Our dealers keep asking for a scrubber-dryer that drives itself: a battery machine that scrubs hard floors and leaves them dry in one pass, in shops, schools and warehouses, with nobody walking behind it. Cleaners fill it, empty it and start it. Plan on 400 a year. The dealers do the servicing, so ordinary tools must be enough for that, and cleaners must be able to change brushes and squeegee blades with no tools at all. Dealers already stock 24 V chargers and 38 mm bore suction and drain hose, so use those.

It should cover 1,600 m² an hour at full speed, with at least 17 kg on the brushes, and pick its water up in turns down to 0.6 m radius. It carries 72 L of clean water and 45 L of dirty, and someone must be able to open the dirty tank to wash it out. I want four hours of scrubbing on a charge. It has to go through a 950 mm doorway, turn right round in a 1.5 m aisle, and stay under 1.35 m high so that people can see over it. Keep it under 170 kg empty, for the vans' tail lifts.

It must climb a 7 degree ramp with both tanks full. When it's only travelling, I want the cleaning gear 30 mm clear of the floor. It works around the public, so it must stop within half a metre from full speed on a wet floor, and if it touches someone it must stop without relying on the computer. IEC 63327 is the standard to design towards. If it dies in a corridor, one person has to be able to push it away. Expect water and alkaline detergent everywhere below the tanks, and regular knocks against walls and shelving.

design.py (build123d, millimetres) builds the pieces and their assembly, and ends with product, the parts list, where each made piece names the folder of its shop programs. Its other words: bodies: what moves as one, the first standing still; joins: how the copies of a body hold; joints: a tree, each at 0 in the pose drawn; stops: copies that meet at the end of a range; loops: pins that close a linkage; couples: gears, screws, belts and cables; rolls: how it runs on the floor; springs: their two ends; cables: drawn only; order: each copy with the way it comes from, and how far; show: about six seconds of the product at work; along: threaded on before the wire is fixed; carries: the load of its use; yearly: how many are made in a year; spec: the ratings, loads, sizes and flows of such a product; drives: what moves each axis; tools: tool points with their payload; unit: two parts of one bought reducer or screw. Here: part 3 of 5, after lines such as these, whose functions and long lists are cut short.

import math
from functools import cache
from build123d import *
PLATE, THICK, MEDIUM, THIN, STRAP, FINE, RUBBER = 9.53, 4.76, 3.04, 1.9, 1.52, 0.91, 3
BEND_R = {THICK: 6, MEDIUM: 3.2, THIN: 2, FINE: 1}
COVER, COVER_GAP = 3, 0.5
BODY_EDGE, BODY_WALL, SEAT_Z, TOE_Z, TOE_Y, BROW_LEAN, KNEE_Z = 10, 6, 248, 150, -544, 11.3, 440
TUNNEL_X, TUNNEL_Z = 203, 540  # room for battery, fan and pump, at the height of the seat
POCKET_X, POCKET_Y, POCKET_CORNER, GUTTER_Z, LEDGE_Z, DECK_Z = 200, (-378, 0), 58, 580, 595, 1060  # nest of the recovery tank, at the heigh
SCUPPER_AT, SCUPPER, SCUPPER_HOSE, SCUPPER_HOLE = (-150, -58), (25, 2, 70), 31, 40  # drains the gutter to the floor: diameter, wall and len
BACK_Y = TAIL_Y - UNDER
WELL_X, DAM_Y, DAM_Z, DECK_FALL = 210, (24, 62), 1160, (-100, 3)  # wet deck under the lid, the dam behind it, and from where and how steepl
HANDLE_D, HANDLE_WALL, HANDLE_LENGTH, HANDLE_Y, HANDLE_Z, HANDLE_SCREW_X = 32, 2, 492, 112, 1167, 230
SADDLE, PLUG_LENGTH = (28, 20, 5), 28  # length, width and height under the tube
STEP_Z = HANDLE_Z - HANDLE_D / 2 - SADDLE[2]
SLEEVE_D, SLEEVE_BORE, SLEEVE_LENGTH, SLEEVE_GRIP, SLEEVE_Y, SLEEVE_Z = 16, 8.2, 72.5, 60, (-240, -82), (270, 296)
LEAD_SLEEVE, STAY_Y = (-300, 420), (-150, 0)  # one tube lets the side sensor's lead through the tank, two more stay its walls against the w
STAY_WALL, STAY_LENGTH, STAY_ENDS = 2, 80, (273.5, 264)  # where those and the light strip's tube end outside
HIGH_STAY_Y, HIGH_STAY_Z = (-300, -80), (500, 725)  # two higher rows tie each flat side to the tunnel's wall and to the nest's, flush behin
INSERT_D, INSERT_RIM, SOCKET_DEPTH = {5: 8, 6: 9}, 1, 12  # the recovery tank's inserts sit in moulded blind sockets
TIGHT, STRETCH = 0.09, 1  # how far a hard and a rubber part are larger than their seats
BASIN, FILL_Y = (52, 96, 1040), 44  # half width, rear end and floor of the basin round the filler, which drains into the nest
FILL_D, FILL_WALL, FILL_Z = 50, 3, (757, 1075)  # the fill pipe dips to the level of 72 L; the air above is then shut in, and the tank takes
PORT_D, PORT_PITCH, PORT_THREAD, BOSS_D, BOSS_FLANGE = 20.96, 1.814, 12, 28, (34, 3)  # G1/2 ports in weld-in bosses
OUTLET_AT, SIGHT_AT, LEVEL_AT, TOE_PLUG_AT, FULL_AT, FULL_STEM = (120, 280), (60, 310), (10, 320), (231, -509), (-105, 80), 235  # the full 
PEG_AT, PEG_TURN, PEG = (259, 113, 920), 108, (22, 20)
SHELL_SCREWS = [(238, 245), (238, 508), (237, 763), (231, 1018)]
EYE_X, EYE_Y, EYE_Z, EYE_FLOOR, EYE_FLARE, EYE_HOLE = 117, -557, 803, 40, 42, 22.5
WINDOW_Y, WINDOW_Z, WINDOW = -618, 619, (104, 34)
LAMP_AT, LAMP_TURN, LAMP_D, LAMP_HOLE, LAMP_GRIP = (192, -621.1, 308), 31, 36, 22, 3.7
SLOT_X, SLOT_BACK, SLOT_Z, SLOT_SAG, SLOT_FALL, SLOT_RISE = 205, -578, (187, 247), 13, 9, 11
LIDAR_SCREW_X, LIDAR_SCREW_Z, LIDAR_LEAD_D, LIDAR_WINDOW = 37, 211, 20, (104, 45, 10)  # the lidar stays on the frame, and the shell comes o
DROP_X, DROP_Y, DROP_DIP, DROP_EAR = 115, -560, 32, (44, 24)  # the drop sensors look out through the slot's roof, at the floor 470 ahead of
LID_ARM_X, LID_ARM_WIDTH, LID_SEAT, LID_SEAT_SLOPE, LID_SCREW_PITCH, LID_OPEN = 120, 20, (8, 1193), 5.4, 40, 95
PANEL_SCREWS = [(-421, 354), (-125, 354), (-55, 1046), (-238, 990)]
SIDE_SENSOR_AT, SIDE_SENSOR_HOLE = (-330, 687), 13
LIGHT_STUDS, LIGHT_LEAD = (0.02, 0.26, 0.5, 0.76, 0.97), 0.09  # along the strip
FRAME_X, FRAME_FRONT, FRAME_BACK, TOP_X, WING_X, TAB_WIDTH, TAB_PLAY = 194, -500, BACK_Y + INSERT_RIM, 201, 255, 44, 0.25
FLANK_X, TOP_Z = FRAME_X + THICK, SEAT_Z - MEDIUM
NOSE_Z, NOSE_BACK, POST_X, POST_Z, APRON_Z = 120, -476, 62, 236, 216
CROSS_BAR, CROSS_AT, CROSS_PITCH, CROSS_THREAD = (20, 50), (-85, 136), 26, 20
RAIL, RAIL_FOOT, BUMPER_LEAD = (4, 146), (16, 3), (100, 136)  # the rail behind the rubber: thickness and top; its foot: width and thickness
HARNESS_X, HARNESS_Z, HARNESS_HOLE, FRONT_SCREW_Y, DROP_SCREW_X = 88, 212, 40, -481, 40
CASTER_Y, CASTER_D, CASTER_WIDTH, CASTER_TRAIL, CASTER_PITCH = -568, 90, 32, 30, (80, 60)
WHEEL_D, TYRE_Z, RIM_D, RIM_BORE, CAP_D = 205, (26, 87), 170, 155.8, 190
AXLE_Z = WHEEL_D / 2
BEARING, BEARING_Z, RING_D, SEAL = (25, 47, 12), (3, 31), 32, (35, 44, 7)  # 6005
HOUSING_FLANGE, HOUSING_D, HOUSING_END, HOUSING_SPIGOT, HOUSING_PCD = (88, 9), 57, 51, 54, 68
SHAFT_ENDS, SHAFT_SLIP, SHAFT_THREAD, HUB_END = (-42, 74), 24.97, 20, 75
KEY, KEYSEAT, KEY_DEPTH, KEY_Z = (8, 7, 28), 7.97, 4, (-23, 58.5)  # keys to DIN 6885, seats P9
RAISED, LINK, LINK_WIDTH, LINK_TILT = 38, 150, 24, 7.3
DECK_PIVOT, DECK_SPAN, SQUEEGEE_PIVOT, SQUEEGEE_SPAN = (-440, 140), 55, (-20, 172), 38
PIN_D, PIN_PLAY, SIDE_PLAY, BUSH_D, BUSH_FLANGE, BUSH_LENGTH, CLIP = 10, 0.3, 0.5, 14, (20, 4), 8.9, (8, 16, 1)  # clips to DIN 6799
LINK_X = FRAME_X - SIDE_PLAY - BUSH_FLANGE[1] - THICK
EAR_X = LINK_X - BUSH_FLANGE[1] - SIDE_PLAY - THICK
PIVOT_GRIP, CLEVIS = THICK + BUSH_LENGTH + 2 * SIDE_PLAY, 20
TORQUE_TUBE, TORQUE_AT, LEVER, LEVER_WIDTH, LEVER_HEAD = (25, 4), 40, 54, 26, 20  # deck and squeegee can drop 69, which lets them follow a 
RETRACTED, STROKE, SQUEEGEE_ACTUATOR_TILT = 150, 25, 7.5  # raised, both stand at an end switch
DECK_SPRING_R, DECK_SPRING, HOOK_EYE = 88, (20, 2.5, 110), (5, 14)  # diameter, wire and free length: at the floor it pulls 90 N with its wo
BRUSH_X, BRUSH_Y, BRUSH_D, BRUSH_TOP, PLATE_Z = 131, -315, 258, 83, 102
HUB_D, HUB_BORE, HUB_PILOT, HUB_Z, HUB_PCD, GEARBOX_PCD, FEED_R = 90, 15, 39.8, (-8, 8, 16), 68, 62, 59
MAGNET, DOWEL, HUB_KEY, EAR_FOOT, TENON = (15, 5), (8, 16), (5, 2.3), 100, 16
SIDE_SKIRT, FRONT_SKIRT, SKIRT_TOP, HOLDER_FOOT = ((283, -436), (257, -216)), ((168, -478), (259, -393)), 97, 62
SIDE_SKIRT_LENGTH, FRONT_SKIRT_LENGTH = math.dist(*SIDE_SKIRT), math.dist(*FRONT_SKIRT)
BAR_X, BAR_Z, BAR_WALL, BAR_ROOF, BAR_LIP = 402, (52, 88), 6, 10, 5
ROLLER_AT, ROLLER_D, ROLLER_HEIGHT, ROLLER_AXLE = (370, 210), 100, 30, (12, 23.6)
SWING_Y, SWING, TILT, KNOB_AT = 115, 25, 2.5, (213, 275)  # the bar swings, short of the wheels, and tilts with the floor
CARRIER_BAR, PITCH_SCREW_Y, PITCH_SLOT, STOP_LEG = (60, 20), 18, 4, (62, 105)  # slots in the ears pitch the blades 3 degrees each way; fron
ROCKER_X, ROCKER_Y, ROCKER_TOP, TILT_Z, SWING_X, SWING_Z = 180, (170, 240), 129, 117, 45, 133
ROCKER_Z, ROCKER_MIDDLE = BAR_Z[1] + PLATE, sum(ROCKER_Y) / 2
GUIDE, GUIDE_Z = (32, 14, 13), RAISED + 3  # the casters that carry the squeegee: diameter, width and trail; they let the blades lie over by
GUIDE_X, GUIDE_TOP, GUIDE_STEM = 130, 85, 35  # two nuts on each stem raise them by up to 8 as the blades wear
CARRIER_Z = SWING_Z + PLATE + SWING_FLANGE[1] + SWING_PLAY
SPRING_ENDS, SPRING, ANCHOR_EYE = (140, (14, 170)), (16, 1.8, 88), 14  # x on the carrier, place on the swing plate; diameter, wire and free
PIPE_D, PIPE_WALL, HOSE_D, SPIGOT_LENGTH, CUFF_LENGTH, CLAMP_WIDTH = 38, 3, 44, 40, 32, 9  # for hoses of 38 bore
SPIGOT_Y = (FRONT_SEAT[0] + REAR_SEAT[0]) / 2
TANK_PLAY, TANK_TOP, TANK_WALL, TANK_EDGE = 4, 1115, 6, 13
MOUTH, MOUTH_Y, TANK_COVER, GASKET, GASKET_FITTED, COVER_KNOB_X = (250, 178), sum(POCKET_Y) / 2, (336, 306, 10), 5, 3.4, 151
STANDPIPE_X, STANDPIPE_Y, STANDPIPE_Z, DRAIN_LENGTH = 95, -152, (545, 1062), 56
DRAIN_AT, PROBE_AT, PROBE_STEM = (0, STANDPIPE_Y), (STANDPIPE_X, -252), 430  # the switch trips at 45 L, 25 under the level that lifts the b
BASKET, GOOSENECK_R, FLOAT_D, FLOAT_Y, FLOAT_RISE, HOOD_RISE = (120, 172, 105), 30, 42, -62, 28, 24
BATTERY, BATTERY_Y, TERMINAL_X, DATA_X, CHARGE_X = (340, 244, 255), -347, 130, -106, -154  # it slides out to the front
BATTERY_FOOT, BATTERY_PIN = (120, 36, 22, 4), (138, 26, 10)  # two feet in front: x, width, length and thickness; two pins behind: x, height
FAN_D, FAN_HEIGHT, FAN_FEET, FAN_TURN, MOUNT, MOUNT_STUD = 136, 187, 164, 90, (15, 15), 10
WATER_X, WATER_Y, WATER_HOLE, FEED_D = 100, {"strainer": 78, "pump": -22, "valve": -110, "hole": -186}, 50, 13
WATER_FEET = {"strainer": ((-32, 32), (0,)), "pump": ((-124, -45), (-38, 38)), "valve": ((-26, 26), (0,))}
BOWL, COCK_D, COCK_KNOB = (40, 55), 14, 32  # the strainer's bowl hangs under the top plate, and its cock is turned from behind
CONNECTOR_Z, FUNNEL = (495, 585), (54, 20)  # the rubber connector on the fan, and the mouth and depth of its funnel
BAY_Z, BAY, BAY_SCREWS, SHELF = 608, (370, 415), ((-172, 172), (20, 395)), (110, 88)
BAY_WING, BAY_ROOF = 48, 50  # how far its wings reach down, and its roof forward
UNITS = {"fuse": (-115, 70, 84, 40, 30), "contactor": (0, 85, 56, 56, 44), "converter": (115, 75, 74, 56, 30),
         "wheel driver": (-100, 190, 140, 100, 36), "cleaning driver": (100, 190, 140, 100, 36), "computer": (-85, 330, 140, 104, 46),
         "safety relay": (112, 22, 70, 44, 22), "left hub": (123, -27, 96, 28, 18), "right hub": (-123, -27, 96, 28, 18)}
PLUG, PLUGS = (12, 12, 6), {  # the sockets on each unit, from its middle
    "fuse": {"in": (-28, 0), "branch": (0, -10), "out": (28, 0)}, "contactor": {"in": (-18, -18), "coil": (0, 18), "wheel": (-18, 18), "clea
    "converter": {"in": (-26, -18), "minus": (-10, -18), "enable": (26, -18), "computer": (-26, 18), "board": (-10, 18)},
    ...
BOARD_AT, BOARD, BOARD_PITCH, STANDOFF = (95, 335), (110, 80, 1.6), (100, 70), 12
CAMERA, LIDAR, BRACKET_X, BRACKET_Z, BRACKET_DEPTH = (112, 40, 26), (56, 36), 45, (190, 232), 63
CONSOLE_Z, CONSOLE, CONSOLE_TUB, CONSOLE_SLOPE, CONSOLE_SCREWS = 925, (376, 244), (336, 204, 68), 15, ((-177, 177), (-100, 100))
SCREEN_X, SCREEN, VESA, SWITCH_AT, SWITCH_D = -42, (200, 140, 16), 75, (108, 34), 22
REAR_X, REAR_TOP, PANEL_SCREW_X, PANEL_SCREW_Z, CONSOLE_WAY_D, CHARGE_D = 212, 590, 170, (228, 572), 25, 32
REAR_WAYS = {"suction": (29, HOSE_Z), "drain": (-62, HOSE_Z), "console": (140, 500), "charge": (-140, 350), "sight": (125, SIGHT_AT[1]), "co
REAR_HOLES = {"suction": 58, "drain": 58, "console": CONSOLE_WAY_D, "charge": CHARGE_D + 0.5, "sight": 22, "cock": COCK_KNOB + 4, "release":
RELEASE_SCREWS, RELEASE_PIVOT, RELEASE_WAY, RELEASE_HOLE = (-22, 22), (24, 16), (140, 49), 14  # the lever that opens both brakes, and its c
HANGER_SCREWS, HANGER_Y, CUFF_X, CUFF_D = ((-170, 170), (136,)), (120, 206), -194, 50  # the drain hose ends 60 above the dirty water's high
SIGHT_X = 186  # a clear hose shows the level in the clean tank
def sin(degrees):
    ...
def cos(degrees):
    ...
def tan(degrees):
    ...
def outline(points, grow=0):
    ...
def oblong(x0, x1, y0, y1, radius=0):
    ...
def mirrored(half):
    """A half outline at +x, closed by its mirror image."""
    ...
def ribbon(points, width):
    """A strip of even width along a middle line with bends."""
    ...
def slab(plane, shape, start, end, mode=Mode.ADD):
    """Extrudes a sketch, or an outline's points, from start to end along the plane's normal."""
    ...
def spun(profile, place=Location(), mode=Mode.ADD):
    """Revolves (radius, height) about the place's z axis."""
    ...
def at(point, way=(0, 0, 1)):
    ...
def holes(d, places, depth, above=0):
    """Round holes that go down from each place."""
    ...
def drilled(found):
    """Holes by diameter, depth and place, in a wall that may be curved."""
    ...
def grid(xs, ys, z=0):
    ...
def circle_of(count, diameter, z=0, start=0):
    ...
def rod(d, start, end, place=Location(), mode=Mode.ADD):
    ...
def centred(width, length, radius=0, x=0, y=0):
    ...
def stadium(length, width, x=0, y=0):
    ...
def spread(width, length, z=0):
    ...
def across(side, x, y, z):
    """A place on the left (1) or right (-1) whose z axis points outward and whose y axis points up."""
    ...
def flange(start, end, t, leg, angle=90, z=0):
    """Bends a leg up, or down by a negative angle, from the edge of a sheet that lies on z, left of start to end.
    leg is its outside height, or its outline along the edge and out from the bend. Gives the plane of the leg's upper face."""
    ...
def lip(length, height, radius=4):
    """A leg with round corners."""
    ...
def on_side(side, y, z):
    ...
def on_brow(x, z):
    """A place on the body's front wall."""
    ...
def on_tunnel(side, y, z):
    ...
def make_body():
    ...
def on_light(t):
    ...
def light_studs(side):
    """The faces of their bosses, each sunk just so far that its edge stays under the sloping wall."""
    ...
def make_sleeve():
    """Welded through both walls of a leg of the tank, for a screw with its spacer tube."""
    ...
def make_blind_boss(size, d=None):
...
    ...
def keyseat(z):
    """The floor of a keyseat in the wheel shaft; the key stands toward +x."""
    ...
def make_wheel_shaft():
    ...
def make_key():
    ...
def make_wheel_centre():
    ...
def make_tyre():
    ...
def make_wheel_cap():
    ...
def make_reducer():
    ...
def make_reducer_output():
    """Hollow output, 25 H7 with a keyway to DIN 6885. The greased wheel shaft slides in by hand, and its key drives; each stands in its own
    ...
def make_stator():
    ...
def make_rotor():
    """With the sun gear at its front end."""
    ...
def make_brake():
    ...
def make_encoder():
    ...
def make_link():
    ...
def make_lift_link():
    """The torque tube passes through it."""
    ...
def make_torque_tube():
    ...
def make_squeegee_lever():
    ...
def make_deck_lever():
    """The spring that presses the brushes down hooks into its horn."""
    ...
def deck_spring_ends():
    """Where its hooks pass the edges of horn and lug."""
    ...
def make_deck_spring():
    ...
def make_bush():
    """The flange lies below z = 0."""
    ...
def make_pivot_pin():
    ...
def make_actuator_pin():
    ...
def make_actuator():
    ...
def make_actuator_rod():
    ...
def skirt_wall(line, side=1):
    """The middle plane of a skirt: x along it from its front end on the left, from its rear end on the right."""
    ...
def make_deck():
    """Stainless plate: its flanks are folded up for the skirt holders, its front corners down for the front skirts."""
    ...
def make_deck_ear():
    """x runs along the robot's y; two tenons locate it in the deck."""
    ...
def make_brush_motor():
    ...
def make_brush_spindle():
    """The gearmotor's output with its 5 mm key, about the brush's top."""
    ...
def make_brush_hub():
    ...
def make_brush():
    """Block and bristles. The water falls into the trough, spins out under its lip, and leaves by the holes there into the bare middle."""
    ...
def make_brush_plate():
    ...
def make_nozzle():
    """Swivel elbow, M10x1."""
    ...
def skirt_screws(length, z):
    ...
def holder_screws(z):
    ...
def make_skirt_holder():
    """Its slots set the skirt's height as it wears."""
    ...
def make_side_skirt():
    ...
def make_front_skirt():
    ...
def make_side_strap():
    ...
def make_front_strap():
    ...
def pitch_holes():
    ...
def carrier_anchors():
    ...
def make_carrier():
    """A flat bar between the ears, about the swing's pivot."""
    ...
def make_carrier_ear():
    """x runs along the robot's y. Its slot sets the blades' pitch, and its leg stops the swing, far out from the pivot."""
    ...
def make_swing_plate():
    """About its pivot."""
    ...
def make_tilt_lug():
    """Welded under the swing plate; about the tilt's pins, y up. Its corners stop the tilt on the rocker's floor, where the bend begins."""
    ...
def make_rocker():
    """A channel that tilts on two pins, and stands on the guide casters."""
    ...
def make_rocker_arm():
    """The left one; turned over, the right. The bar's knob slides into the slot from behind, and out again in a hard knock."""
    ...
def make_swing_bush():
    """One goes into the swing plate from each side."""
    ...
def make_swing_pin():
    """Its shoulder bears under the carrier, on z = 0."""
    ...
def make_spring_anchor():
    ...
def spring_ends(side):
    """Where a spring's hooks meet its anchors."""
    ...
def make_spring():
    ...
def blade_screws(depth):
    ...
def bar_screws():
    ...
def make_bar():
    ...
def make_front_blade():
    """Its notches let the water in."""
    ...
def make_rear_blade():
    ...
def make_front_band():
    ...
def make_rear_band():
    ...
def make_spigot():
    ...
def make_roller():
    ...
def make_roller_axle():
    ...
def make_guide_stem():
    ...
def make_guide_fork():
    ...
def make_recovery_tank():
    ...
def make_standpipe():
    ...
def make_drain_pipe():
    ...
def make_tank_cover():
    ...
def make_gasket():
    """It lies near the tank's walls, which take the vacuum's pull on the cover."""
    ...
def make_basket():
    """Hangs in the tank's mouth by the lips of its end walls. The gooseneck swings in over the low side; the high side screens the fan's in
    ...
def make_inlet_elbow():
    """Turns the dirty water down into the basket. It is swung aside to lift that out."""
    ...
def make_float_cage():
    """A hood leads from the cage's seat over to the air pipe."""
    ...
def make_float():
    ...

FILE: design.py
def make_fill_cap():
    r = FILL_D / 2 - FILL_WALL + STRETCH / 2
    with BuildPart() as cap:
        spun([(1, 14), (30, 14, 4), (30, 0), (r, 0), (r, -10), (r - 2, -14), (r - 3.5, -14), (r - 3.5, 11), (1, 11)])
    return cap.part


def make_hose_hanger():
    """Lies on the body's rear deck, as a roof over the console's flange. The drain hose's cuff hangs in the keyhole."""
    (front, y), root, back = HANGER_Y, WELL_X - 18, BACK_Y + 6
    with BuildPart() as hanger:
        slab(Plane.XY, [(-root, front, 6), (root, front, 6), (root, back, 4), (SIGHT_X + 22, back, 4), (SIGHT_X + 22, y + 22, 10), (CUFF_X - 36, y + 22, 6), (CUFF_X - 36, back, 10), (-root, back, 4)], 0, MEDIUM)
        holes(CUFF_D + 1, [Pos(CUFF_X, y, MEDIUM)], MEDIUM)
        slab(Plane.XY, centred(HOSE_D + 1, 50, 0, CUFF_X, y + 25), 0, MEDIUM, Mode.SUBTRACT)
        holes(REAR_HOLES["sight"], [Pos(SIGHT_X, y, MEDIUM)], MEDIUM)
        holes(6.6, grid(*HANGER_SCREWS, MEDIUM), MEDIUM)
    return hanger.part


def make_drain_cuff():
    """With its stopper."""
    with BuildPart() as cuff:
        spun([(PIPE_D / 2, -25), (CUFF_D / 2, -25), (CUFF_D / 2, 0), (31, 0), (31, 6, 2), (CUFF_D / 2, 6), (CUFF_D / 2, 30), (28, 30), (28, 40, 3), (0, 40), (0, 22), (PIPE_D / 2, 22)])
    return cuff.part


# ---------------------------------------------------------------- battery, fan and water

def make_battery():
    """All its plugs are in front, beside the handle that draws it out."""
    (width, length, height), (foot_x, foot_width, reach, t), (pin_x, pin_z, pin_d) = BATTERY, BATTERY_FOOT, BATTERY_PIN
    with BuildPart() as battery:
        slab(Plane.XY, centred(width, length, 8), 0, height)
        chamfer(battery.faces().sort_by(Axis.Z)[0].edges(), 2)
        for side in SIDES:
            slab(Plane.XY, centred(foot_width, 2 * reach, 4, side * foot_x, -length / 2), 0, t)
            spun([(0, 0), (pin_d / 2, 0), (pin_d / 2, 6), (pin_d / 2 - 2, 12), (0, 12)], at((side * pin_x, length / 2, pin_z), AFT))
        holes(5.5, grid((foot_x, -foot_x), [FRONT_SCREW_Y - BATTERY_Y], t), t)
        for d, x, z in ((20, TERMINAL_X, 50), (20, -TERMINAL_X, 50), (12, DATA_X, 50), (22, CHARGE_X, 85)):
            rod(d, 0, 12, at((x, -length / 2, height - z), FORE))
        slab(Plane.XY, ribbon([(-60, -length / 2), (-60, -length / 2 - 36, 14), (60, -length / 2 - 36, 14), (60, -length / 2)], 10), 110, 126)
    return battery.part


def make_fan():
    """Bypass suction motor in its silencer: the air comes in at the top and leaves through the foot."""
    r, h, mouth = FAN_D / 2, FAN_HEIGHT, CONNECTOR_Z[0] + 30 - SEAT_Z - MOUNT[1]
    with BuildPart() as fan:
        spun([(18, -22), (HOSE_D / 2, -22), (HOSE_D / 2, 0), (r, 0, 5), (r, h, 12), (PIPE_D / 2, h), (PIPE_D / 2, mouth), (16, mouth), (16, h - 3), (r - 3, h - 3, 9), (r - 3, 3), (18, 3)])
        rod(88, 22, h - 42)
        for place in circle_of(3, FAN_FEET, 0, FAN_TURN):
            turned = Plane(place.position, Vector(place.position).normalized())
            slab(turned, oblong(-20, 9, -9, 9, 4), 0, 3)
            slab(turned, oblong(-42, -16, -1.5, 1.5), 30, h - 50)
        holes(5.5, circle_of(3, FAN_FEET, 3, FAN_TURN), 3)
        holes(10.1, [Pos(Z=h - 42)], 70)
        rod(14, r - 2, r + 8, at((0, 0, 100), (0, 1, 0)))
        for place in (*grid((-9, 0, 9), [0], -22), *grid((-9, 0, 9), [0], h - 3)):  # finger guards
            slab(Plane(place), centred(1.5, 2 * math.sqrt(20 ** 2 - place.position.X ** 2)), 0, 3)
    return fan.part


def make_impeller():
    top = FAN_HEIGHT - 41.9
    with BuildPart() as impeller:
        spun([(0, top - 70), (5, top - 70), (5, top), (56, top), (56, top + 3), (9, top + 3), (9, top + 12), (0, top + 14)])
        for turn in range(0, 360, 40):
            slab(Plane(Rot(Z=turn)), [(17, -0.6), (54, 11.4), (54, 12.6), (17, 0.6)], top + 3, top + 22)
    return impeller.part


def make_fan_mount():
    with BuildPart() as mount:
        spun([(2.5, MOUNT[1]), (MOUNT[0] / 2, MOUNT[1]), (MOUNT[0] / 2, 0), *shank(5, MOUNT_STUD), (0, MOUNT[1] - 7), (2.5, MOUNT[1] - 7)])
    return mount.part


def make_air_hose():
    """Clamped on the fan. Its funnel finds the air pipe as the tank comes down, and the vacuum draws it tight: it needs no clamp there."""
    (mouth, depth), length, bore = FUNNEL, CONNECTOR_Z[1] - CONNECTOR_Z[0], PIPE_D / 2 - STRETCH
    with BuildPart() as connector:
        spun([(bore, 0), (HOSE_D / 2, 0), (HOSE_D / 2, length - depth), (mouth / 2 + 2.5, length), (mouth / 2, length), (bore, length - depth)])
    return connector.part


def make_hose_cuff():
    """The soft end of a large hose."""
    return make_ring(PIPE_D - 2 * STRETCH, HOSE_D, CUFF_LENGTH)


def water_foot(name):
    xs, ys = WATER_FEET[name]
    slab(Plane.XY, oblong(min(*xs, -10) - 8, max(*xs, 10) + 8, min(*ys, -10) - 8, max(*ys, 10) + 8, 5), 0, 3)
    holes(5.5, grid(xs, ys, 3), 3)


def port(x, y, way):
    """A nipple at the height of the tank's outlets, bored through to the unit's middle."""
    place = at((x, y, OUTLET_AT[1] - SEAT_Z), way)
    rod(13, -8, 0, place)
    barb(place)
    rod(7, -abs(x if way[0] else y) - 2, 0, place, Mode.SUBTRACT)


def cock_axis():
    """Where the two inlets meet; z runs aft."""
    return Plane((0, OUTLET_AT[0] - WATER_Y["strainer"], OUTLET_AT[1] - SEAT_Z), (1, 0, 0), AFT).location


def make_strainer():
    """Both inlets pass the stopcock before they reach the bowl."""
    (d, depth), (_, y, z) = BOWL, cock_axis().position
    with BuildPart() as strainer:
        water_foot("strainer")
        spun([(0, -depth), (d / 2 - 2, -depth, 8), (d / 2, 0), (22, 0), (22, z + 14, 4), (0, z + 14)])
        slab(Plane(cock_axis()), centred(32, 26, 4), -y, 20)
        rod(d - 12, 6 - depth, z + 8, mode=Mode.SUBTRACT)
        for side in SIDES:
            port(23 * side, y, (side, 0, 0))
        port(0, -23, FORE)
        rod(7, -y, 0, cock_axis(), Mode.SUBTRACT)
        rod(COCK_D, -14, 20, cock_axis(), Mode.SUBTRACT)
        rod(COCK_D + 4, 12, 16, cock_axis(), Mode.SUBTRACT)
    return strainer.part


def make_stopcock():
    """The plug, with its stem and knob. A quarter turn shuts both inlets."""
    r, knob = COCK_D / 2 - 0.03, FRAME_BACK + 4 - OUTLET_AT[0]
    with BuildPart() as cock:
        spun([(0, -13.95), (r, -13.95), (r, 12.05), (r + 1.9, 12.05), (r + 1.9, 15.95), (r, 15.95), (r, 21), (4, 21), (4, knob), (COCK_KNOB / 2, knob), (COCK_KNOB / 2, knob + 5, 2), (0, knob + 5)])
        slab(Plane.XY, stadium(COCK_KNOB - 4, 6), knob + 5, knob + 20)
        rod(7, -14, 0, mode=Mode.SUBTRACT)
        rod(7, -r - 1, r + 1, Plane.YZ.location, Mode.SUBTRACT)
    return cock.part


def make_pump():
    axis = across(1, 0, 0, OUTLET_AT[1] - SEAT_Z + 2)
    with BuildPart() as pump:
        water_foot("pump")
        slab(Plane.XY, oblong(-105, -50, -14, 14), 3, 12)
        slab(Plane(axis), centred(54, 58, 10), -32, 16)
        rod(54, -128, -32, axis)
        for y in SIDES:
            port(0, 30 * y, (0, y, 0))
    return pump.part


def make_valve():
    z = OUTLET_AT[1] - SEAT_Z
    with BuildPart() as valve:
        water_foot("valve")
        slab(Plane.XY, centred(34, 28, 3), 3, z + 12)
        slab(Plane.XY, centred(30, 28, 7), z + 12, z + 46)
        for x, y in ((0, 1), (8, -1), (-8, -1)):
            port(x, 16 * y, (0, y, 0))
        rod(7, -11, 11, across(1, 0, 0, z), Mode.SUBTRACT)
    return valve.part

# ---------------------------------------------------------------- electronics and sensors

def unit_screws(name):
    x, y, width, length, _ = UNITS[name]
    return grid((x - width / 2 - 7, x + width / 2 + 7), [y] if length < 80 else (y - length / 2 + 12, y + length / 2 - 12), THICK + 3)


def board_screws(z):
    return [Pos(*BOARD_AT) * place for place in spread(*BOARD_PITCH, z)]


def make_bay_plate():
    """Carries the electronics. Its foot is bent out level, as the camera's shelf; its top is a roof that leads drips back behind the plate."""
    x, half = BAY[0] / 2, SHELF[0] / 2
    with BuildPart() as plate:
        slab(Plane.XY, mirrored([(half, 0), (half, 8, 3), (half + 7, 8, 3), (half + 7, -BAY_WING, 6), (x, -BAY_WING, 6), (x, BAY[1])]), 0, THICK)
        flange((-half, 0), (half, 0), THICK, lip(SHELF[0], SHELF[1], 8), 90 - BROW_LEAN)
        flange((x, BAY[1]), (-x, BAY[1]), THICK, lip(BAY[0], BAY_ROOF, 30))
        holes(6.6, grid(*BAY_SCREWS, THICK), THICK)
        holes(4, [place * Pos(Z=-3) for name in UNITS for place in unit_screws(name)], THICK)
        holes(4.2, board_screws(THICK), THICK)
        holes(4.5, [BAY_PLACE.inverse() * place for place in CAMERA_SCREWS], THICK + 1, 1)
    return plate.part


@cache
def make_unit(name):
    """A boxed unit on its foot plate, with its sockets; the larger ones have cooling fins."""
    x, y, width, length, depth = UNITS[name]
    with BuildPart() as unit:
        slab(Plane.XY, centred(width + 26, length, 4), 0, 3)
        slab(Plane.XY, centred(width, length, 4), 3, depth)
        holes(4.5, [Pos(-x, -y, -THICK) * place for place in unit_screws(name)], 3)
        if length > 60:
            for u in range(-45, 46, 10):
                slab(Plane.XY, centred(5, length - 36, 0, u), depth - 10, depth, Mode.SUBTRACT)
        for spot in PLUGS[name].values():
            slab(Plane.XY, centred(*PLUG[:2], 0, *spot), depth, depth + PLUG[2])
    return unit.part


def make_control_board():
    with BuildPart() as board:
        slab(Plane.XY, centred(*BOARD[:2], 3), 0, BOARD[2])
        holes(3.2, spread(*BOARD_PITCH, BOARD[2]), BOARD[2])
    return board.part


def make_camera():
    """It stands on z = 0 and looks toward -y; its face lies on y = 0."""
    width, height, depth = CAMERA
    with BuildPart() as camera:
        slab(Plane.XZ, centred(width, height, 12, 0, height / 2), -depth, 0)
        holes(12, [at((x, 0, height / 2), (0, -1, 0)) for x in (-32, -10, 32)], 0.6)
        holes(4, [at((x, depth / 2, 0), (0, 0, -1)) for x in (-22.5, 22.5)], 8)
    return camera.part


def make_lidar_bracket():
    """Its back lies on the xy plane, y up."""
    (low, high), bend, x = BRACKET_Z, THIN + BEND_R[THIN], BRACKET_X
    with BuildPart() as bracket:
        slab(Plane.XY, oblong(-x, x, low + bend, high - bend), 0, THIN)
        flange((-x, low + bend), (x, low + bend), THIN, [(0, 0), (2 * x, 0), (2 * x, 21, 4), (2 * x - 14, BRACKET_DEPTH - bend, 10), (14, BRACKET_DEPTH - bend, 10), (0, 21, 4)])
        flange((x, high - bend), (-x, high - bend), THIN, lip(2 * x, BRACKET_DEPTH - bend, 10))
        holes(5.5, grid((LIDAR_SCREW_X, -LIDAR_SCREW_X), [LIDAR_SCREW_Z], THIN), THIN)
        holes(LIDAR_LEAD_D, [Pos(0, LIDAR_SCREW_Z, THIN)], THIN)
        holes(3.4, [SLOT_PLACE.inverse() * place for place in LIDAR_FEET], THIN)
    return bracket.part


def make_lidar():
    d, height = LIDAR
    with BuildPart() as lidar:
        slab(Plane.XY, centred(d, d - 4, 6), 0, 13)
        slab(Plane.XY, oblong(-8, 8, 0, d / 2 - 2, 2), 13, 26)  # where its lead leaves
        spun([(0, 13), (d / 2 - 5, 13), (d / 2 - 2, height - 5), (d / 2 - 2, height, 2), (0, height)])
        holes(3, [place * Rot(X=180) for place in grid((-18, 18), [0])], 6)
    return lidar.part


def make_side_sensor():
    r = SIDE_SENSOR_HOLE / 2 - 0.03
    with BuildPart() as sensor:
        spun([(0, 0), (r, 0, 1), (r, -11), (0, -11)])
    return sensor.part


# ---------------------------------------------------------------- rear

def console_face():
    return Pos(Z=CONSOLE_TUB[2]) * Rot(X=-CONSOLE_SLOPE)


@cache
def console_form(wall=0):
    """The tub that stands on the console's flange; with the wall, the forming tool."""
    with BuildPart() as form:
        extrude(outline(centred(*CONSOLE_TUB[:2], 24), -wall / cos(7)), 110, dir=(0, 0, 1), taper=7)
        split(bisect_by=Plane(console_face()).offset(-wall), keep=Keep.BOTTOM)
        fillet(form.faces().sort_by(Axis.Z)[-1].edges(), 10 - wall)
    return form.part


def console_holes():
    face, (x, y) = console_face(), SWITCH_AT
    found = [*((4.5, face * Pos(SCREEN_X, 0) * place) for place in spread(VESA, VESA)), (24, face * Pos(SCREEN_X, 0)), *((SWITCH_D + 0.5, face * Pos(x, side * y)) for side in SIDES),
             *((5.5, place) for place in grid(*CONSOLE_SCREWS, COVER)), (CONSOLE_WAY_D, console_way())]
    return [(d, 5, place) for d, place in found]


def console_way():
    return at((-REAR_WAYS["console"][0] + 20, 24 * tan(7) - CONSOLE_TUB[1] / 2, 24), (0, -cos(7), sin(7)))


def make_console():
    with BuildPart() as console:
        slab(Plane.XY, centred(*CONSOLE, 10), 0, COVER)
        add(console_form())
        fillet(console.faces().filter_by(Plane.XY).sort_by(Axis.Z)[1].inner_wires()[0].edges(), 1.5)
        add(console_form(COVER), mode=Mode.SUBTRACT)
        drilled(console_holes())
    return console.part


def make_screen():
    width, height, depth = SCREEN
    with BuildPart() as screen:
        slab(Plane.XY, centred(width, height, 8), 0, depth)
        slab(Plane.XY, centred(172, 108), depth - 0.6, depth, Mode.SUBTRACT)
        holes(4, [place * Rot(X=180) for place in spread(VESA, VESA)], 8)
    return screen.part


def make_stop_button():
    with BuildPart() as button:
        add(make_barrel(30, 8))
        spun([(0, 8), (9, 8), (9, 16), (20, 17), (20, 27, 7), (0, 28)])
    return button.part


def make_key_switch():
    with BuildPart() as switch:
        add(make_barrel(30, 10))
        slab(Plane.XZ, centred(22, 24, 6, 0, 20), -1.5, 1.5)
    return switch.part


def make_rear_panel():
    """y up; x runs against the robot's."""
    with BuildPart() as panel:
        slab(Plane.XY, mirrored([(FRAME_X, APRON_Z, 6), (FRAME_X, SEAT_Z, 10), (REAR_X, SEAT_Z + 25, 10), (REAR_X, REAR_TOP, 12)]), 0, STRAP)
        holes(5.5, grid((PANEL_SCREW_X, -PANEL_SCREW_X), PANEL_SCREW_Z, STRAP), STRAP)
        for name, (x, z) in REAR_WAYS.items():
            holes(REAR_HOLES[name], [Pos(-x, z, STRAP)], STRAP)
        holes(5.5, [Pos(x - REAR_WAYS["release"][0], REAR_WAYS["release"][1], STRAP) for x in RELEASE_SCREWS], STRAP)
        for place in [*grid((-35, 35), range(266, 364, 14)), *grid((-40, 30, 100), range(490, 535, 14))]:
            slab(Plane(place), stadium(56, 6), 0, STRAP, Mode.SUBTRACT)
    return panel.part


def release_pivot():
    return across(1, 0, *RELEASE_PIVOT)


def make_release_base():
    """y up. The cable and the switch's lead leave by its spigot, through the rear panel."""
    y, z = RELEASE_PIVOT
    with BuildPart() as base:
        slab(Plane.XY, oblong(RELEASE_SCREWS[0] - 8, RELEASE_SCREWS[1] + 8, -34, y + 16, 6), 0, 3)
        slab(Plane.XY, oblong(-14, 14, -30, y + 12, 2), 3, z + 10)
        slab(Plane.XY, oblong(-9, 9, -30, y + 6), z - 6, z + 10, Mode.SUBTRACT)
        rod(6, -10, 10, release_pivot())
        rod(12, -14, 0)
        holes(5.5, grid(RELEASE_SCREWS, [0], 3), 3)
    return base.part


def make_release_lever():
    """Swung out, it draws the cable, and stays so past its centre."""
    y, z = RELEASE_PIVOT
    with BuildPart() as lever:
        slab(Plane.YZ, oblong(y - 100, y + 6, z - 6, z + 6, 6), -8.8, 8.8)
        rod(6.1, -9, 9, release_pivot(), Mode.SUBTRACT)
    return lever.part


# ---------------------------------------------------------------- places

SIDES = (1, -1)
UP, DOWN, FORE, AFT = (0, 0, 1), (0, 0, -1), (0, -1, 0), (0, 1, 0)


def flanks(x, t):
    """Two flat pieces drawn in the robot's y and z, whose inner faces lie x from the middle."""
    return [Plane.YZ.offset(x).location, Plane.YZ.offset(-x - t).location]


def behind(x, z, depth=0):
    """A place on the rims of the inserts in the body's back, y up."""
    return Plane((x, FRAME_BACK + depth, z), (-1, 0, 0), AFT).location


def raised(places, height):
    return [place * Pos(Z=height) for place in places]


def under(places, grip):
    """The seats of nuts, for screws that pass through grip."""
    return [place * Pos(Z=-grip) * Rot(X=180) for place in places]


# Body and covers
SHELL_SEATS = [on_brow(side * x, z) for side in SIDES for x, z in SHELL_SCREWS]
PANEL_SEATS = [on_side(side, y, z) for side in SIDES for y, z in PANEL_SCREWS]
EYES = [at((side * EYE_X, EYE_Y, EYE_Z), FORE) for side in SIDES]
LAMPS = [at((side * LAMP_AT[0], *LAMP_AT[1:]), (side * sin(LAMP_TURN), -cos(LAMP_TURN), 0)) for side in SIDES]
LID_SEATS = [Pos(side * LID_ARM_X, *LID_SEAT) * Rot(X=LID_SEAT_SLOPE) * Pos(0, way * LID_SCREW_PITCH / 2, COVER) for side in SIDES for way in SIDES]
LID_ARMS = [Pos(0, HANDLE_Y, HANDLE_Z) * place for place in flanks(LID_ARM_X - LID_ARM_WIDTH / 2, LID_ARM_WIDTH)]
SADDLES = [Pos(0, HANDLE_Y, HANDLE_Z) * place for place in flanks(HANDLE_SCREW_X - SADDLE[1] / 2, SADDLE[1])]
HANDLE_SEATS = grid((HANDLE_SCREW_X, -HANDLE_SCREW_X), [HANDLE_Y], STEP_Z)
PEG_SEATS = [at((side * PEG_AT[0], *PEG_AT[1:]), (side * sin(PEG_TURN), -cos(PEG_TURN), 0)) for side in SIDES]
BAY_PLACE = Plane(on_brow(0, BAY_Z).position, (1, 0, 0), (0, -cos(BROW_LEAN), sin(BROW_LEAN))).offset(INSERT_RIM).location
BAY_SEATS = [BAY_PLACE * place for place in grid(*BAY_SCREWS)]
CONSOLE_PLACE, HANGER_PLACE = behind(0, CONSOLE_Z), Pos(Z=DECK_Z + INSERT_RIM)
CONSOLE_SEATS = [CONSOLE_PLACE * place for place in grid(*CONSOLE_SCREWS)]
HANGER_SEATS = [HANGER_PLACE * place for place in grid(*HANGER_SCREWS)]
APRON_SEATS, BACK_SEATS = ([behind(side * PANEL_SCREW_X, z) for side in SIDES] for z in PANEL_SCREW_Z)
PLATE_SEATS = raised([*BAY_SEATS, *CONSOLE_SEATS, *HANGER_SEATS, *BACK_SEATS], -INSERT_RIM)
INSERTS = {5: [*PLATE_SEATS, *SHELL_SEATS, *PANEL_SEATS, *PEG_SEATS], 6: HANDLE_SEATS}
FLUSH_SEATS = [*SHELL_SEATS, *PANEL_SEATS, *PEG_SEATS, *(place for side in SIDES for place in light_studs(side))]
SLEEVES = [across(side, FLANK_X, y, z) for side in SIDES for y in SLEEVE_Y for z in SLEEVE_Z]
STAYS = [across(side, x - STAY_LENGTH, *yz) for x, yz in ((STAY_ENDS[0], LEAD_SLEEVE), (STAY_ENDS[1], on_light(LIGHT_LEAD)), *((STAY_ENDS[0], (y, LEAD_SLEEVE[1])) for y in STAY_Y)) for side in SIDES]
STAYS += [across(side, on_side(1, y, z).position.X - STAY_LENGTH, y, z) for z in HIGH_STAY_Z for y in HIGH_STAY_Y for side in SIDES]
BOSSES = [*(on_tunnel(side, *OUTLET_AT) for side in SIDES), on_tunnel(1, *SIGHT_AT), *(at((side * TOE_PLUG_AT[0], TOE_PLUG_AT[1], TOE_Z), DOWN) for side in SIDES),
          on_tunnel(-1, *LEVEL_AT), at((*FULL_AT, TUNNEL_Z), DOWN), at((*PROBE_AT, LEDGE_Z), DOWN)]  # the last is the recovery tank's
PORTS = raised(BOSSES, BOSS_FLANGE[1])
OUTLETS, TOE_PLUGS, (LEVEL_PORT, FULL_PORT, PROBE_PORT) = PORTS[:3], PORTS[3:5], PORTS[5:]
SIDE_SENSORS = [on_side(side, *SIDE_SENSOR_AT) * Pos(Z=14.5) for side in SIDES]

# Sensors in front
SLOT_PLACE = Plane.XZ.offset(-SLOT_BACK - COVER).location
LIDAR_SCREWS, LIDAR_LEAD = [SLOT_PLACE * Pos(side * LIDAR_SCREW_X, LIDAR_SCREW_Z) for side in SIDES], SLOT_PLACE * Pos(0, LIDAR_SCREW_Z)
LIDAR_PLACE = Pos(0, SLOT_BACK - 34, BRACKET_Z[0] + THIN)
LIDAR_FEET = [LIDAR_PLACE * Pos(x, 0, -THIN) * Rot(X=180) for x in (-18, 18)]
SHELF_Z = (BAY_PLACE * Pos(Z=THICK + BEND_R[THICK])).position.Z - BEND_R[THICK]
CAMERA_PLACE = Pos(0, WINDOW_Y + 9, SHELF_Z)
CAMERA_SCREWS = [CAMERA_PLACE * Pos(x, CAMERA[2] / 2, -THICK) * Rot(X=180) for x in (-22.5, 22.5)]
DROPS = [Pos(side * DROP_X, DROP_Y, SEAT_Z + MEDIUM + BEND_R[MEDIUM]) * Rot(X=DROP_DIP - 90) * Pos(0, -DROP_EAR[1], -MEDIUM - BEND_R[MEDIUM]) * Rot(X=180) for side in SIDES]
RAIL_SCREWS = rail_screws(NOSE_Z - RAIL_FOOT[1])

# On the top plate
BATTERY_SCREWS, DROP_SCREWS = (grid((x, -x), [FRONT_SCREW_Y], SEAT_Z) for x in (BATTERY_FOOT[0], DROP_SCREW_X))
STANDPIPES = [(side * STANDPIPE_X, STANDPIPE_Y) for side in SIDES]
FAN_SEAT = Pos(*STANDPIPES[1], SEAT_Z)
FAN_MOUNTS = [FAN_SEAT * place for place in circle_of(3, FAN_FEET, 0, FAN_TURN)]
WATER = {name: Pos(WATER_X, y, SEAT_Z) for name, y in WATER_Y.items()}
WATER_SCREWS = [WATER[name] * place for name, feet in WATER_FEET.items() for place in grid(*feet)]
WATER_WAY = WATER["hole"]
RELEASE_GROMMET, SCUPPER_GROMMET = (Pos(*xy, SEAT_Z) for xy in (RELEASE_WAY, SCUPPER_AT))
TOP_SCREWS = [*FAN_MOUNTS, *WATER_SCREWS, *BATTERY_SCREWS, *DROP_SCREWS, *APRON_SEATS]
FRAME_NUTS, BODY_NUTS = under(TOP_SCREWS, MEDIUM) + under(LIDAR_SCREWS, MEDIUM), under(SLEEVES, THICK)
CROSS_SEATS = raised([Pos(0, *CROSS_AT) * place for place in cross_bar_holes()], THICK)
HARNESS_WAYS = [at((side * HARNESS_X, FRAME_FRONT, HARNESS_Z), FORE) for side in SIDES]
CASTER = Pos(0, CASTER_Y, NOSE_Z)
AXLES = [across(side, FLANK_X, 0, AXLE_Z) * Rot(Z=90 - 90 * side) for side in SIDES]

# Lifts
DECK_JOINTS, SQUEEGEE_JOINTS = trailing(DECK_PIVOT, DECK_SPAN), trailing(SQUEEGEE_PIVOT, SQUEEGEE_SPAN)
DECK_ACTUATOR = actuator_ends(DECK_PIVOT, LEVER, RETRACTED + STROKE, 0)
SQUEEGEE_ACTUATOR = actuator_ends(SQUEEGEE_PIVOT, LEVER, RETRACTED, 180 + SQUEEGEE_ACTUATOR_TILT)
DECK_HOOKS = [(y, z) for horn, z in [on_lever(DECK_PIVOT, DECK_SPRING_R)] for y in (horn, DECK_ACTUATOR[0][0] - 12 + HOOK_EYE[1] / 2)]
LIFTS, ACTUATORS = (DECK_JOINTS, SQUEEGEE_JOINTS), (DECK_ACTUATOR, SQUEEGEE_ACTUATOR)
LOWER_LINKS, UPPER_LINKS = ([place * Pos(*fixed[k]) * Rot(Z=LINK_TILT) for fixed, _ in LIFTS for place in flanks(LINK_X, THICK)] for k in (0, 1))
LEVERS = [Plane.YZ.offset(-THICK / 2).location * Pos(*fixed[0]) * Rot(Z=LINK_TILT) for fixed, _ in LIFTS]
PIVOTS = [(side, ends[k], out) for lift in LIFTS for k in (0, 1) for side in SIDES for ends, out in zip(lift, (1, -1))]  # out: the pin's head and the bush's flange lie outside
PIVOT_PINS = [at((side * (FLANK_X if out > 0 else EAR_X), *yz), (side * out, 0, 0)) for side, yz, out in PIVOTS]
TILT_PINS = [at((0, y, TILT_Z), way) for y, way in zip(ROCKER_Y, (FORE, AFT))]
BUSHES = [place * Pos(Z=-THICK - SIDE_PLAY - BUSH_FLANGE[1]) * Rot(X=180) for place in PIVOT_PINS + TILT_PINS]
ACTUATOR_PINS = [across(1, CLEVIS / 2, *yz) for ends in ACTUATORS for yz in ends]
ACTUATOR_CASES, ACTUATOR_RODS = ([Plane((0, *ends[k]), (-1, 0, 0), Vector(0, *ends[1]) - Vector(0, *ends[0])).location for ends in ACTUATORS] for k in (0, 1))
CLIPS = [Plane(place.position, way, Plane(place).z_dir).offset(-grip - 1.05).location * Rot(Z=180)
         for pins, grip, way in ((PIVOT_PINS, PIVOT_GRIP, DOWN), (ACTUATOR_PINS, CLEVIS + PIN_PLAY, DOWN), (TILT_PINS, PIVOT_GRIP, (1, 0, 0))) for place in pins]

# Deck
BRUSHES = grid((BRUSH_X, -BRUSH_X), [BRUSH_Y], BRUSH_TOP)
BRUSH_MOTORS = raised(BRUSHES, PLATE_Z + MEDIUM - BRUSH_TOP)
NOZZLES = [Pos(0, FEED_R) * place for place in BRUSH_MOTORS]
SIDE_WALLS, FRONT_WALLS = ([skirt_wall(line, side).offset(-RUBBER / 2).location for side in SIDES] for line in (SIDE_SKIRT, FRONT_SKIRT))
HOLDERS = [SIDE_WALLS[0] * Pos(Z=-MEDIUM), SIDE_WALLS[1] * Pos(SIDE_SKIRT_LENGTH, 0) * Rot(Y=180)]
HOLDER_SEATS = [*(HOLDERS[0] * place for place in holder_screws(MEDIUM)), *(HOLDERS[1] * place * Rot(X=180) for place in holder_screws(0))]
SIDE_STRAP_SEATS = [wall * place for wall in SIDE_WALLS for place in skirt_screws(SIDE_SKIRT_LENGTH, RUBBER + THIN)]
FRONT_STRAP_SEATS = [wall * place for wall in FRONT_WALLS for place in skirt_screws(FRONT_SKIRT_LENGTH, RUBBER + THIN)]
HOLDER_NUTS, STRAP_NUTS = under(HOLDER_SEATS, 2 * MEDIUM), under(SIDE_STRAP_SEATS + FRONT_STRAP_SEATS, THIN + RUBBER + MEDIUM)

# Squeegee
SWING_PLATE, CARRIER = Pos(0, SWING_Y, SWING_Z), Pos(0, SWING_Y, CARRIER_Z)
PITCH_SEATS = raised([CARRIER * place for place in pitch_holes()], THICK)
TILT_LUGS = [Plane(place.position, (1, 0, 0) if k else (-1, 0, 0), Plane(place).z_dir).location for k, place in enumerate(BUSHES[-2:])]
GUIDES = grid((GUIDE_X, -GUIDE_X), [ROCKER_MIDDLE], GUIDE_TOP)
ROLLERS = bar_screws()[2:]
ANCHORS = [*(CARRIER * place for place in carrier_anchors()), *(Pos(side * SPRING_ENDS[1][0], SPRING_ENDS[1][1], SWING_Z + PLATE) for side in SIDES)]

# Recovery tank
COVER_SEATS = grid((COVER_KNOB_X, -COVER_KNOB_X), [MOUTH_Y], TANK_TOP)
COVER_PLACE = Pos(0, MOUTH_Y, TANK_TOP + GASKET_FITTED)
INLET, AIR_INLET = (Pos(*xy, STANDPIPE_Z[1]) for xy in STANDPIPES)
FLOAT_PLACE = AIR_INLET * Pos(0, FLOAT_Y, HOOD_RISE - FLOAT_RISE - math.sqrt(FLOAT_D ** 2 - 30 ** 2) / 2)
HOSE_CUFFS = [Pos(0, SPIGOT_Y, BAR_Z[1] + SPIGOT_LENGTH - CUFF_LENGTH), *(Pos(*xy, STANDPIPE_Z[0]) for xy in (STANDPIPES[0], DRAIN_AT))]
HOSE_CLAMPS = [Pos(*STANDPIPES[1], CONNECTOR_Z[0] + 8), HOSE_CUFFS[2] * Pos(Z=12), AIR_INLET * Pos(Z=-16)]

# Rear
CONSOLE_FACE = CONSOLE_PLACE * console_face()
SWITCHES = [CONSOLE_FACE * Pos(SWITCH_AT[0], side * SWITCH_AT[1]) for side in SIDES]
REAR = {name: behind(x, z, STRAP) for name, (x, z) in REAR_WAYS.items()}
RELEASE_SEATS = [REAR["release"] * place for place in grid(RELEASE_SCREWS, [0], 3)]
CUFF_PLACE, SIGHT_PLACE = (HANGER_PLACE * Pos(x, HANGER_Y[1], MEDIUM) for x in (CUFF_X, SIGHT_X))

if __name__ == "__main__":
    assembly = Compound(children=[
        # Frame
        Pos(Z=TOP_Z) * make_top_plate(),  # Top plate-1
        *[place * make_side_plate() for place in flanks(FRAME_X, THICK)],  # Side plate
        Pos(Z=NOSE_Z) * make_nose_plate(),  # Nose plate-1
        SLOT_PLACE * make_post(),  # Post-1
        Plane.YZ.offset(-THICK / 2).location * make_lug(),  # Lug-1
        *[place * make_weld_nut() for place in FRAME_NUTS],  # Weld nut
        *[place * make_body_nut() for place in BODY_NUTS],  # Body nut
        Pos(0, *CROSS_AT) * make_cross_bar(),  # Cross bar-1
        *[place * make_cap_screw(8, 20) for place in CROSS_SEATS],  # Cross screw
        Pos(0, BATTERY_Y, SEAT_Z) * make_battery_tray(),  # Battery tray-1
        Location() * make_bumper(),  # Bumper-1
        Location() * make_bumper_rail(),  # Bumper rail-1
        *[place * make_button_screw(5, 8) for place in RAIL_SCREWS],  # Rail screw
        CASTER * make_caster_plate(),  # Caster plate-1
        CASTER * make_caster_fork(),  # Caster fork-1
        across(1, 0, CASTER_Y + CASTER_TRAIL, CASTER_D / 2) * make_caster_wheel(),  # Caster wheel-1
        *[CASTER * place * Rot(X=180) * make_button_screw(8, 20) for place in spread(*CASTER_PITCH, -4)],  # Caster screw
        *[CASTER * place * make_lock_nut(8) for place in spread(*CASTER_PITCH, THICK)],  # Caster nut
        *[place * make_grommet(HARNESS_HOLE, MEDIUM) for place in HARNESS_WAYS],  # Harness grommet
        LIDAR_LEAD * Pos(Z=THIN) * make_grommet(LIDAR_LEAD_D, THIN + MEDIUM),  # Lidar grommet-1
        RELEASE_GROMMET * make_grommet(RELEASE_HOLE, MEDIUM),  # Release grommet-1
        SCUPPER_GROMMET * make_grommet(SCUPPER_HOLE, MEDIUM),  # Scupper grommet-1
        WATER_WAY * make_grommet(WATER_HOLE, MEDIUM),  # Feed grommet-1
        # Wheel drives
        *[place * make_housing() for place in AXLES],  # Bearing housing
        *[place * Pos(Z=z) * make_ring(RING_D + 0.1, *BEARING[1:]) for place in AXLES for z in BEARING_Z],  # Outer ring
        *[place * Pos(Z=z) * make_ring(BEARING[0], RING_D, BEARING[2]) for place in AXLES for z in BEARING_Z],  # Inner ring
        *[place * make_outer_spacer() for place in raised(AXLES, BEARING_Z[0] + BEARING[2])],  # Outer spacer
        *[place * make_inner_spacer() for place in raised(AXLES, BEARING_Z[0] + BEARING[2])],  # Inner spacer
        *[place * make_ring(*SEAL) for place in raised(AXLES, HOUSING_END - SEAL[2])],  # Shaft seal
        *[place * make_wheel_shaft() for place in AXLES],  # Wheel shaft
        *[place * keyseat(z).location * make_key() for place in AXLES for z in KEY_Z],  # Key
        *[axle * place * make_cap_screw(6, 25) for axle in AXLES for place in circle_of(4, HOUSING_PCD, HOUSING_FLANGE[1], 45)],  # Housing screw
        *[place * make_reducer() for place in AXLES],  # Reducer
        *[place * make_reducer_output() for place in AXLES],  # Reducer output
        *[place * make_stator() for place in AXLES],  # Wheel stator
        *[place * make_rotor() for place in AXLES],  # Wheel rotor
        *[place * make_brake() for place in AXLES],  # Wheel brake
        *[place * make_encoder() for place in AXLES],  # Wheel encoder
        *[place * make_wheel_centre() for place in AXLES],  # Wheel centre
        *[place * make_tyre() for place in AXLES],  # Tyre
        *[place * make_ring(9, 34, 3) for place in raised(AXLES, HUB_END)],  # Wheel washer
        *[place * make_button_screw(8, 20) for place in raised(AXLES, HUB_END + 3)],  # Wheel screw
        *[place * make_wheel_cap() for place in raised(AXLES, TYRE_Z[1])],  # Wheel cap
        # Lifts, the deck's first
        *[place * make_lift_link() for place in LOWER_LINKS],  # Lift link
        *[place * make_link() for place in UPPER_LINKS],  # Link
        *[place * Pos(TORQUE_AT, 0, -LINK_X - THICK / 2) * make_torque_tube() for place in LEVERS],  # Torque tube
        LEVERS[0] * make_deck_lever(),  # Deck lever-1
        LEVERS[1] * make_squeegee_lever(),  # Squeegee lever-1
        at(deck_spring_ends()[0], AFT) * make_deck_spring(),  # Deck spring-1
        *[place * make_bush() for place in BUSHES],  # Bush
        *[place * make_pivot_pin() for place in PIVOT_PINS + TILT_PINS],  # Pivot pin
        *[place * make_actuator_pin() for place in ACTUATOR_PINS],  # Actuator pin
        *[place * make_clip() for place in CLIPS],  # Clip
        *[place * make_actuator() for place in ACTUATOR_CASES],  # Actuator
        *[place * make_actuator_rod() for place in ACTUATOR_RODS],  # Actuator rod
        # Brush deck
        Pos(Z=PLATE_Z) * make_deck(),  # Deck-1
        *[place * make_deck_ear() for place in flanks(EAR_X, THICK)],  # Deck ear
        *[place * make_brush_motor() for place in BRUSH_MOTORS],  # Brush motor
        *[motor * place * Rot(X=180) * make_button_screw(6, 12) for motor in BRUSH_MOTORS for place in circle_of(4, GEARBOX_PCD, -MEDIUM, 45)],  # Motor screw

        *[place * make_brush_spindle() for place in BRUSHES],  # Brush spindle
        *[place * make_brush_hub() for place in BRUSHES],  # Brush hub
        *[brush * place * make_dowel(*MAGNET, 0.15) for brush in BRUSHES for place in circle_of(3, HUB_PCD)],  # Magnet
        *[brush * place * make_dowel(DOWEL[0] + TIGHT, DOWEL[1], 0.8) for brush in BRUSHES for place in circle_of(3, HUB_PCD, HUB_Z[1] - DOWEL[1], 60)],  # Drive pin
        *[place * make_ring(6.4, 22, 2) for place in raised(BRUSHES, HUB_Z[0] - 2)],  # Hub washer
        *[place * Rot(X=180) * make_button_screw(6, 16) for place in raised(BRUSHES, HUB_Z[0] - 2)],  # Hub screw
        *[place * make_brush() for place in BRUSHES],  # Brush
        *[place * make_brush_plate() for place in BRUSHES],  # Brush plate
        *[place * make_nozzle() for place in NOZZLES],  # Nozzle
        *[place * make_ring_nut(10) for place in under(NOZZLES, MEDIUM)],  # Nozzle nut
        *[place * make_skirt_holder() for place in HOLDERS],  # Skirt holder
        *[place * make_button_screw(6, 16) for place in HOLDER_SEATS],  # Holder screw
        *[place * make_lock_nut(6) for place in HOLDER_NUTS],  # Holder nut
        *[place * make_side_skirt() for place in SIDE_WALLS],  # Side skirt
        *[place * make_side_strap() for place in raised(SIDE_WALLS, RUBBER)],  # Side strap
        *[place * make_front_skirt() for place in FRONT_WALLS],  # Front skirt
        *[place * make_front_strap() for place in raised(FRONT_WALLS, RUBBER)],  # Front strap
        *[place * make_button_screw(5, 16) for place in SIDE_STRAP_SEATS + FRONT_STRAP_SEATS],  # Strap screw
        *[place * make_lock_nut(5) for place in STRAP_NUTS],  # Strap nut
        # Squeegee
        CARRIER * make_carrier(),  # Carrier-1
        *[place * make_carrier_ear() for place in flanks(EAR_X, THICK)],  # Carrier ear
        *[place * make_ring(8.4, 16, 1.6) for place in PITCH_SEATS],  # Pitch washer
        *[place * make_hexagon_screw() for place in raised(PITCH_SEATS, 1.6)],  # Pitch screw
        SWING_PLATE * make_swing_plate(),  # Swing plate-1
        *[SWING_PLATE * place * make_swing_bush() for place in (Pos(Z=PLATE), Rot(X=180))],  # Swing bush
        CARRIER * make_swing_pin(),  # Swing pin-1
        CARRIER * Pos(Z=CARRIER_BAR[1]) * make_cap_screw(10, 35),  # Swing screw-1
        *[place * make_tilt_lug() for place in TILT_LUGS],  # Tilt lug
        Pos(0, ROCKER_MIDDLE, ROCKER_Z) * make_rocker(),  # Rocker-1
        *[place * make_rocker_arm() for place in (Pos(Z=BAR_Z[1]), Pos(Z=ROCKER_Z) * Rot(Y=180))],  # Rocker arm
        *[place * make_spring_anchor() for place in ANCHORS],  # Spring anchor
        *[at(a, b - a) * make_spring() for a, b in map(spring_ends, SIDES)],  # Spring
        *[place * make_guide_stem() for place in GUIDES],  # Guide stem
        *[place * make_guide_fork() for place in GUIDES],  # Guide fork
        *[across(1, place.position.X, ROCKER_MIDDLE + GUIDE[2], GUIDE_Z + GUIDE[0] / 2) * make_caster_wheel(*GUIDE[:2]) for place in GUIDES],  # Guide wheel
        *[place * make_lock_nut(8) for place in raised(GUIDES, ROCKER_Z + THICK - GUIDE_TOP)],  # Guide nut
        *[place * make_thin_nut() for place in raised(GUIDES, ROCKER_Z - 4 - GUIDE_TOP)],  # Height nut
        Location() * make_bar(),  # Squeegee bar-1
        Pos(0, SPIGOT_Y, BAR_Z[1]) * make_spigot(),  # Spigot-1
        Location() * make_front_blade(),  # Front blade-1
        Location() * make_rear_blade(),  # Rear blade-1
        Location() * make_front_band(),  # Front band-1
        Location() * make_rear_band(),  # Rear band-1
        *[place * make_thumb_screw() for place in blade_screws(RUBBER + STRAP)],  # Thumb screw
        *[place * make_knob(8, 20, 44) for place in raised(bar_screws()[:2], PLATE)],  # Squeegee knob
        *[place * make_roller() for place in raised(ROLLERS, 0.3)],  # Roller
        *[place * make_roller_axle() for place in ROLLERS],  # Roller axle
        *[place * make_button_screw(8, 35) for place in raised(ROLLERS, ROLLER_AXLE[1] + 2)],  # Roller screw
        # Battery, fan and water
        Pos(0, BATTERY_Y, SEAT_Z + THIN) * make_battery(),  # Battery-1
        *[place * make_cap_screw(5, 16) for place in raised(BATTERY_SCREWS, THIN + BATTERY_FOOT[3])],  # Battery screw
        *[place * make_fan_mount() for place in FAN_MOUNTS],  # Fan mount
        FAN_SEAT * Pos(Z=MOUNT[1]) * make_fan(),  # Fan-1
        FAN_SEAT * Pos(Z=MOUNT[1]) * make_impeller(),  # Impeller-1
        *[place * make_button_screw(5, 8) for place in raised(FAN_MOUNTS, MOUNT[1] + 3)],  # Fan screw
        Pos(*STANDPIPES[1], CONNECTOR_Z[0]) * make_air_hose(),  # Air hose-1
        *[place * make_hose_cuff() for place in HOSE_CUFFS],  # Hose cuff
        *[place * make_hose_clamp() for place in HOSE_CLAMPS],  # Hose clamp
        WATER["strainer"] * make_strainer(),  # Strainer-1
        WATER["strainer"] * cock_axis() * make_stopcock(),  # Stopcock-1
        WATER["pump"] * make_pump(),  # Pump-1
        WATER["valve"] * make_valve(),  # Valve-1
        *[place * make_button_screw(5, 12) for place in raised(WATER_SCREWS, 3)],  # Foot screw
        # Body
        Location() * make_body(),  # Body-1
        *[place * make_sleeve() for place in SLEEVES],  # Sleeve
        *[place * make_stay_tube() for place in STAYS],  # Stay tube
        *[place * make_flanged_boss() for place in PLATE_SEATS],  # Flanged boss
        *[place * make_blind_boss(5) for place in FLUSH_SEATS],  # Blind boss
        *[place * make_blind_boss(6) for place in HANDLE_SEATS],  # Large blind boss
        Pos(0, FILL_Y, FILL_Z[0]) * make_fill_pipe(),  # Fill pipe-1
        Pos(*SCUPPER_AT, GUTTER_Z - SCUPPER[2]) * make_scupper(),  # Scupper-1
        *[place * make_ring(6.4, 8, SLEEVE_GRIP) for place in SLEEVES],  # Spacer tube
        *[place * make_cap_screw(6, 70) for place in raised(SLEEVES, SLEEVE_GRIP)],  # Body screw
        *[place * make_insert(5) for place in raised(INSERTS[5], INSERT_RIM)],  # Insert
        *[place * make_insert(6) for place in raised(INSERTS[6] + COVER_SEATS, INSERT_RIM)],  # Large insert
        *[place * make_boss() for place in BOSSES],  # Boss
        *[place * make_tank_fitting(nipple=True) for place in OUTLETS],  # Outlet
        *[place * make_tank_fitting() for place in TOE_PLUGS],  # Drain plug
        LEVEL_PORT * make_tank_fitting(stem=48),  # Low-level switch-1
        FULL_PORT * make_tank_fitting(stem=FULL_STEM),  # Full switch-1
        Pos(0, FILL_Y, FILL_Z[1]) * make_fill_cap(),  # Fill cap-1
        *[place * make_saddle() for place in SADDLES],  # Saddle
        Pos(0, HANDLE_Y, HANDLE_Z) * make_handle(),  # Handle-1
        *[across(side, HANDLE_LENGTH / 2, HANDLE_Y, HANDLE_Z) * make_handle_plug() for side in SIDES],  # Handle plug
        *[place * make_button_screw(6, 45) for place in raised(HANDLE_SEATS, SADDLE[2] + HANDLE_D)],  # Handle screw
        *[place * make_peg() for place in raised(PEG_SEATS, INSERT_RIM)],  # Peg
        *[place * make_cap_screw(5, 20) for place in raised(PEG_SEATS, INSERT_RIM + PEG[1] - 7)],  # Peg screw
        # Recovery tank
        Location() * make_recovery_tank(),  # Recovery tank-1
        *[Pos(*xy, STANDPIPE_Z[0]) * make_standpipe() for xy in STANDPIPES],  # Standpipe
        Pos(*DRAIN_AT, LEDGE_Z + TANK_WALL - DRAIN_LENGTH) * make_drain_pipe(),  # Drain pipe-1
        PROBE_PORT * make_tank_fitting(stem=PROBE_STEM),  # High-level switch-1
        INLET * make_inlet_elbow(),  # Inlet elbow-1
        AIR_INLET * make_float_cage(),  # Float cage-1
        FLOAT_PLACE * make_float(),  # Float-1
        Pos(0, MOUTH_Y, TANK_TOP - BASKET[2]) * make_basket(),  # Basket-1
        COVER_PLACE * Pos(Z=-GASKET) * make_gasket(),  # Gasket-1
        COVER_PLACE * make_tank_cover(),  # Tank cover-1
        *[place * make_knob(6, 20, 32) for place in raised(COVER_SEATS, GASKET_FITTED + TANK_COVER[2])],  # Cover knob
        # Electronics and sensors
        BAY_PLACE * make_bay_plate(),  # Bay plate-1
        *[place * make_cap_screw(5, 12) for place in raised(BAY_SEATS, THICK)],  # Bay screw
        BAY_PLACE * Pos(*UNITS["wheel driver"][:2], THICK) * make_unit("wheel driver"),  # Wheel driver-1
        BAY_PLACE * Pos(*UNITS["cleaning driver"][:2], THICK) * make_unit("cleaning driver"),  # Cleaning driver-1
